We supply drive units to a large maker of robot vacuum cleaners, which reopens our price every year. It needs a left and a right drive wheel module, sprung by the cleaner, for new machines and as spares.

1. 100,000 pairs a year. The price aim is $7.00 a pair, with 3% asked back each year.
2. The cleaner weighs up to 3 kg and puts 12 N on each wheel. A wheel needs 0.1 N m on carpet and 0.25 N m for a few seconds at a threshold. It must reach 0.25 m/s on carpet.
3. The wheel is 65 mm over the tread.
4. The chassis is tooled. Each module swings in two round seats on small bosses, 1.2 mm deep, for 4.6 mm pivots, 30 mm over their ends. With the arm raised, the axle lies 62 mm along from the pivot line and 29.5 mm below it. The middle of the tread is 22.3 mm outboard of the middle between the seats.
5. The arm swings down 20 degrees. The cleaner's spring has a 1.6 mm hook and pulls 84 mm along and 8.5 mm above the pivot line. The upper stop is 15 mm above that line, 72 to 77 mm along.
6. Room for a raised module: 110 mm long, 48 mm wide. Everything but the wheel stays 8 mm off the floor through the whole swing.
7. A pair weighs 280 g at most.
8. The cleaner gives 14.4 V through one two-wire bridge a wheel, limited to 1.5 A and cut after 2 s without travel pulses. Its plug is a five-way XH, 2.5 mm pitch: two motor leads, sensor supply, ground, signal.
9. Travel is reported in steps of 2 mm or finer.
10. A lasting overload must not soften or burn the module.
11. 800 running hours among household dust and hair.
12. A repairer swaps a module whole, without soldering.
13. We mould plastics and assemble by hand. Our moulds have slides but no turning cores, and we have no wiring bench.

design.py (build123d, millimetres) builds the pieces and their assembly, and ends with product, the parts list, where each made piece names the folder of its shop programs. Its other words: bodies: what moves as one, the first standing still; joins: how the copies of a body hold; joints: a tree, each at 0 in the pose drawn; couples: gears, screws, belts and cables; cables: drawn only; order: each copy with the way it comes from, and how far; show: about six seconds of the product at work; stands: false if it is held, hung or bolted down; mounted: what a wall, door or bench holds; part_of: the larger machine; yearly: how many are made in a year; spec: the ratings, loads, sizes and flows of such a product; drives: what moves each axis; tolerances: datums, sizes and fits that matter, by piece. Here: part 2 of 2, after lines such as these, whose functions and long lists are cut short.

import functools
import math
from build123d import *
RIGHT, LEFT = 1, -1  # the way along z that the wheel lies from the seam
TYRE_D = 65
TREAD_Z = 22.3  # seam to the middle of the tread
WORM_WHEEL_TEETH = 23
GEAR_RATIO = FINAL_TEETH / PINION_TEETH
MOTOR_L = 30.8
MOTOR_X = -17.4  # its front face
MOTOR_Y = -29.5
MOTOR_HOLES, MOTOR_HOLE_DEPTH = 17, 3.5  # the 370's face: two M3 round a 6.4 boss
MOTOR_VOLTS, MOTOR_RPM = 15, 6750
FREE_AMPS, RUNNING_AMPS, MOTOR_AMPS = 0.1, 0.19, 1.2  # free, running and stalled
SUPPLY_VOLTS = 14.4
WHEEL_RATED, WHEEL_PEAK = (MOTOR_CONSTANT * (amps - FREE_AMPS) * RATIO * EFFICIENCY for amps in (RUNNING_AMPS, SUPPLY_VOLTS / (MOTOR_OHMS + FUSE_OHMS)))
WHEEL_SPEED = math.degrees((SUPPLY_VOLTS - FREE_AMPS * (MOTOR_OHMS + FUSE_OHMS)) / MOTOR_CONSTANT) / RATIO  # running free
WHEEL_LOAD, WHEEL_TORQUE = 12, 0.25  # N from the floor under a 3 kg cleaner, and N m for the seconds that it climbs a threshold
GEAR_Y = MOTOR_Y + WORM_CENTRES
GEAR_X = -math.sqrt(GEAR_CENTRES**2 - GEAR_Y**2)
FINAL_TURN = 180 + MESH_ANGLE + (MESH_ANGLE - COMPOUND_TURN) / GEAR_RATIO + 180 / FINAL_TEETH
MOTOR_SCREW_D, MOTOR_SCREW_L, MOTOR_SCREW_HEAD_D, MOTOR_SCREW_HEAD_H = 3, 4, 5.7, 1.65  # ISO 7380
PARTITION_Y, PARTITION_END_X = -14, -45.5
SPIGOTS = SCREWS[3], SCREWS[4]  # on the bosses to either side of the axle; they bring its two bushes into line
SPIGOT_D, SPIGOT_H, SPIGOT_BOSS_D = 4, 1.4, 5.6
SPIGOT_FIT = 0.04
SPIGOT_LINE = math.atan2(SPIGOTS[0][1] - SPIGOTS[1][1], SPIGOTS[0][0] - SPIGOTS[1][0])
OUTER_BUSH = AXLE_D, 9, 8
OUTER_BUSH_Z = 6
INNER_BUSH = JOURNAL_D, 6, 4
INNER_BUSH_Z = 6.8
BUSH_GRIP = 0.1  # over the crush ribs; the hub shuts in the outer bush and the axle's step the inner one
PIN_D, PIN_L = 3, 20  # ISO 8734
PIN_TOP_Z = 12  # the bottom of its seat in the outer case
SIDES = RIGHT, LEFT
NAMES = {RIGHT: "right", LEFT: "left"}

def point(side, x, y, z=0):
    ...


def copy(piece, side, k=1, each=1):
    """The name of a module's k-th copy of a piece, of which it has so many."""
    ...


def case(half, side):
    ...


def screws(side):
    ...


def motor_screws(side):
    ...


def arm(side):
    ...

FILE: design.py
def bodies(side):
    name, mine = NAMES[side], lambda *pieces: [copy(piece, side) for piece in pieces]
    return {
        # The shims float on the axle, and turn with it or not as friction has it
        f"{name} wheel": [*mine("Hub", "Tyre", "Axle", "Final gear", "E-clip"), copy("Shim", side, 1, 2), copy("Shim", side, 2, 2)],
        f"{name} compound gear": mine("Compound gear"),
        f"{name} rotor": mine("Motor shaft", "Worm", "Encoder magnet"),
    }


def joins(side):
    outer, inner, c = case("outer", side), case("inner", side), lambda piece: copy(piece, side)
    return [
        [c("Tyre"), c("Hub"), "overmould"], [c("Axle"), c("Hub"), "press"], [c("E-clip"), c("Axle"), "snap"],
        [c("Outer bush"), outer, "press"], [c("Gear pin"), outer, "press"], [c("Inner bush"), inner, "press"],
        [c("Worm"), c("Motor shaft"), "press"], [c("Encoder magnet"), c("Motor shaft"), "press"],
        [c("Motor board"), c("Motor"), "solder"], [c("Header"), c("Motor board"), "solder"], [c("Label"), c("Header"), "glue"],
    ]


def joints(side):
    name = NAMES[side]
    return [
        {"name": f"{name} wheel", "type": "hinge", "on": "arms", "moves": f"{name} wheel", "at": point(side, 0, 0), "axis": [0, 1, 0]},
        {"name": f"{name} compound gear", "type": "hinge", "on": "arms", "moves": f"{name} compound gear", "at": point(side, GEAR_X, GEAR_Y), "axis": [0, 1, 0]},
        {"name": f"{name} rotor", "type": "hinge", "on": "arms", "moves": f"{name} rotor", "at": point(side, MOTOR_X, MOTOR_Y), "axis": [1, 0, 0]},
    ]


def couples(side):
    name = NAMES[side]
    return [
        {"follows": f"{name} compound gear", "drive": f"{name} wheel", "ratio": -GEAR_RATIO, "between": [copy("Compound gear", side), copy("Final gear", side)]},
        {"follows": f"{name} rotor", "drive": f"{name} compound gear", "ratio": WORM_WHEEL_TEETH, "between": [copy("Worm", side), copy("Compound gear", side)]},
    ]


def order(side):
    name, c = NAMES[side], lambda piece: copy(piece, side)
    outside, inside, front, rear = [0, -side, 0], [0, side, 0], [1, 0, 0], [-1, 0, 0]
    clip_way = [-math.cos(math.radians(FINAL_TURN)), 0, -math.sin(math.radians(FINAL_TURN))]
    put = lambda copies, way, travel: {"put": copies if isinstance(copies, list) else [copies], "from": way, "travel": travel}
    return [
        # The tyre isn't pushed on, but moulded onto the hub in place
        {"group": f"{name} wheel", "steps": [{"put": [c("Hub")]}, put(c("Tyre"), outside, 14), put(c("Axle"), inside, 15)]},
        {"group": f"{name} motor board", "steps": [{"put": [c("Motor board")]}, put(c("Header"), rear, 6), put(c("Label"), [0, 0, 1], 3)]},
        {"group": f"{name} motor", "steps": [
            {"put": [c("Motor"), c("Motor shaft")]}, put(c("Motor plate"), front, 22), put(motor_screws(side), front, 22), put(c("Worm"), front, 14),
            put(f"@{name} motor board", rear, 10), put(c("Encoder magnet"), rear, 6),
        ]},
        {"group": f"{name} inner case", "steps": [{"put": [case("inner", side)]}, put(c("Inner bush"), outside, 14)]},
        {"group": f"{name} module", "steps": [
            {"put": [case("outer", side)]}, put(c("Outer bush"), outside, 10), put(c("Gear pin"), inside, 15), put(f"@{name} wheel", outside, 28),
            put(copy("Shim", side, 1, 2), inside, 18), put(c("Final gear"), inside, 18), put(copy("Shim", side, 2, 2), inside, 8), put(c("E-clip"), clip_way, 8),
            put(c("Compound gear"), inside, 18), put(f"@{name} motor", inside, 25),
            # Teeth and gear pin take 1.5 g of grease before the case is closed; it isn't drawn
            put(f"@{name} inner case", inside, 20), put(screws(side), inside, 22),
        ]},
    ]


def case_tolerances(outer, towards):
    """The seam, the bush seat and a spigot locate a case half; the spigots bring the bushes into line, and the gear pin's seat sets the gears' centres."""
    bush, land_z = (OUTER_BUSH, OUTER_BUSH_Z + 2) if outer else (INNER_BUSH, INNER_BUSH_Z + 2)
    crest, pin = [(bush[1] - BUSH_GRIP) / 2, 0, towards * land_z], [GEAR_X, GEAR_Y, towards * ((PIN_TOP_Z if outer else PIN_L - PIN_TOP_Z) - 1)]
    r, z = (SPIGOT_D if outer else SPIGOT_D + SPIGOT_FIT) / 2, towards * SPIGOT_H / (-2 if outer else 2)
    first, second = ([x + r, y, z] for x, y in SPIGOTS)
    slot_side = [SPIGOTS[1][0] - r * math.sin(SPIGOT_LINE), SPIGOTS[1][1] + r * math.cos(SPIGOT_LINE), z]
    return {
        "datums": [[MOTOR_X - MOTOR_L / 2, PARTITION_Y, 0], crest, first],
        "features": [
            {"at": crest, "size": [-0.05, 0.04]}, {"at": pin, "size": [-0.025, 0.045] if outer else [0, 0.07], "position": 0.15},
            {"at": first, "size": [-0.04, 0.04], "position": 0.15},
            {"at": second, "size": [-0.04, 0.04], "position": 0.18} if outer else {"at": slot_side, "place": 0.09},
        ],
    }


MOTOR = f"brushed DC motor 370, {MOTOR_VOLTS} V, {MOTOR_RPM} rpm, {MOTOR_AMPS} A stalled, shaft at both ends, knurled in front, two M3 at 17, tags on nylon collars"

product = {
    "name": "Robot vacuum drive wheel modules, left and right",
    "yearly": 100000,
    "part_of": "robot vacuum cleaner",
    "pieces": {
        "Right outer case": {"folder": "right_outer_case", "material": "ABS", "finish": "#222321 plastic"},
        "Right inner case": {"folder": "right_inner_case", "material": "ABS", "finish": "#222321 plastic"},
        "Left outer case": {"folder": "left_outer_case", "material": "ABS", "finish": "#222321 plastic"},
        "Left inner case": {"folder": "left_inner_case", "material": "ABS", "finish": "#222321 plastic"},
        "Motor plate": {"folder": "motor_plate", "material": "galvanised steel DX51D", "finish": "zinc steel"},
        "Hub": {"folder": "hub", "material": "PP", "finish": "#565a55 plastic"},
        "Tyre": {"folder": "tyre", "material": "TPE", "finish": "#85827a rubber"},
        "Axle": {"folder": "axle", "material": "cold-heading steel C10C", "finish": "steel"},
        "Final gear": {"folder": "final_gear", "material": "acetal (POM)", "finish": "white plastic"},
        "Compound gear": {"folder": "compound_gear", "material": "PA6", "finish": "#e6dfc4 plastic"},
        "Worm": {"folder": "worm", "material": "brass C360", "finish": "brass"},
        "Motor board": {"folder": "motor_board", "material": "FR4", "finish": "#2f8a5c plastic"},
        "Motor": {"bought": MOTOR, "material": "steel", "finish": "zinc steel", "grams": 50, "threads": [
            {"male": False, "d": MOTOR_SCREW_D, "pitch": 0.5, "from": [0, y, 0], "to": [0, y, -MOTOR_HOLE_DEPTH]} for y in (-MOTOR_HOLES / 2, MOTOR_HOLES / 2)]},
        "Motor shaft": {"bought": MOTOR, "material": "steel", "finish": "steel", "grams": 1.4},
        "Encoder magnet": {"bought": "encoder magnet disc 14 x 2 x 2.5, six poles, bonded ferrite", "material": "bonded ferrite", "finish": "#3a3634 plastic", "grams": 1.4},
        "Header": {"bought": "pin header JST B5B-XH-A, 5 ways, 2.5 pitch, 3 A", "material": "PA6", "finish": "#ecebdc plastic", "grams": 0.5},
        "Label": {"bought": "self-adhesive paper label 14.4 x 5.8", "material": "paper", "finish": "#e2ded2 paint", "grams": 0.01},
        "Outer bush": {"bought": "sintered iron bush 5 x 9 x 8", "material": "sintered steel, oil-soaked", "finish": "dark grey steel", "grams": 2.1},
        "Inner bush": {"bought": "sintered bronze bush 3 x 6 x 4", "material": "sintered bronze SINT-A50, oil-soaked", "finish": "bronze, brass-coloured", "grams": 0.55},
        "Gear pin": {"bought": "hardened dowel pin 3 m6 x 20, steel, ISO 8734", "material": "hardened steel, 60 HRC", "finish": "ground steel", "grams": 1.11},
        "Shim": {"bought": "shim ring 5 x 10 x 0.5, steel, DIN 988", "material": "steel strip, cold rolled", "finish": "steel", "grams": 0.23},
        "E-clip": {"bought": "DIN6799 3.2"},
        "Motor screw": {"bought": "ISO7380 M3x4"},
        "Case screw": {"bought": "TAPPING 2.3x10"},
    },
    # The modules aren't joined to each other: the cleaner's chassis holds each by its pegs, some 220 apart at the wheels.
    "bodies": {"arms": [*arm(RIGHT), *arm(LEFT)], **bodies(RIGHT), **bodies(LEFT)},
    "joins": [*joins(RIGHT), *joins(LEFT)],
    "joints": [*joints(RIGHT), *joints(LEFT)],
    "couples": [*couples(RIGHT), *couples(LEFT)],
    "drives": [
        {"joint": f"{NAMES[side]} wheel", "by": [copy("Motor", side), copy("Motor shaft", side)], "rated": round(WHEEL_RATED, 3),
         "peak": round(WHEEL_PEAK, 2), "speed": round(WHEEL_SPEED), "brake": False}
        for side in SIDES
    ],
    # Each module is fed through its header by the cleaner's harness, and has no wires of its own: the board is soldered onto the motor's tags.
    # A resettable fuse behind the motor holds 0.35 A cold and 0.26 A at 55 C, and so opens on a lasting overload (0.49 A at 0.25 N m) before the can softens the case.
    # The cleaner limits a short to 1.5 A, and cuts the bridge when its drop switch opens or the pulses stop for 2 s.
    # Sensor rail: 14.4 V, 10 mA, on way 3, with ground on way 4. The Hall switch pulls way 5 low three times a motor turn, into a counter of the cleaner.
    "cables": [],
    "order": [*order(RIGHT), *order(LEFT), {"put": ["@right module"]}, {"put": ["@left module"], "from": [0, 1, 0], "travel": 20}],
    "show": [
        {"move": {"right wheel": 720, "left wheel": 720}, "seconds": 2, "steady": True},
        {"move": {"right wheel": 540, "left wheel": 540}, "seconds": 1},
        {"move": {"right wheel": 810, "left wheel": 270}, "seconds": 1.5},
        {"move": {"right wheel": 1350, "left wheel": 810}, "seconds": 1.5, "steady": True},
    ],
    "stands": False,
    "mounted": [case(half, side) for side in SIDES for half in ("outer", "inner")],  # by their pegs
    "tolerances": {
        f"{NAMES[side].capitalize()} {half} case": case_tolerances(half == "outer", side * way) for side in SIDES for half, way in (("outer", 1), ("inner", -1))
    },
    "spec": {
        "grams": 250,
        "volts": SUPPLY_VOLTS,
        "loads": [  # the modules lie on their backs, so the floor's push comes from above
            *[{"on": copy("Tyre", side), "newtons": WHEEL_LOAD, "way": [0, 0, -1], "at": point(side, 0, TYRE_D / 2, TREAD_Z)} for side in SIDES],
            *[{"joint": f"{NAMES[side]} wheel", "newton_metres": WHEEL_TORQUE} for side in SIDES],
        ],
    },
}
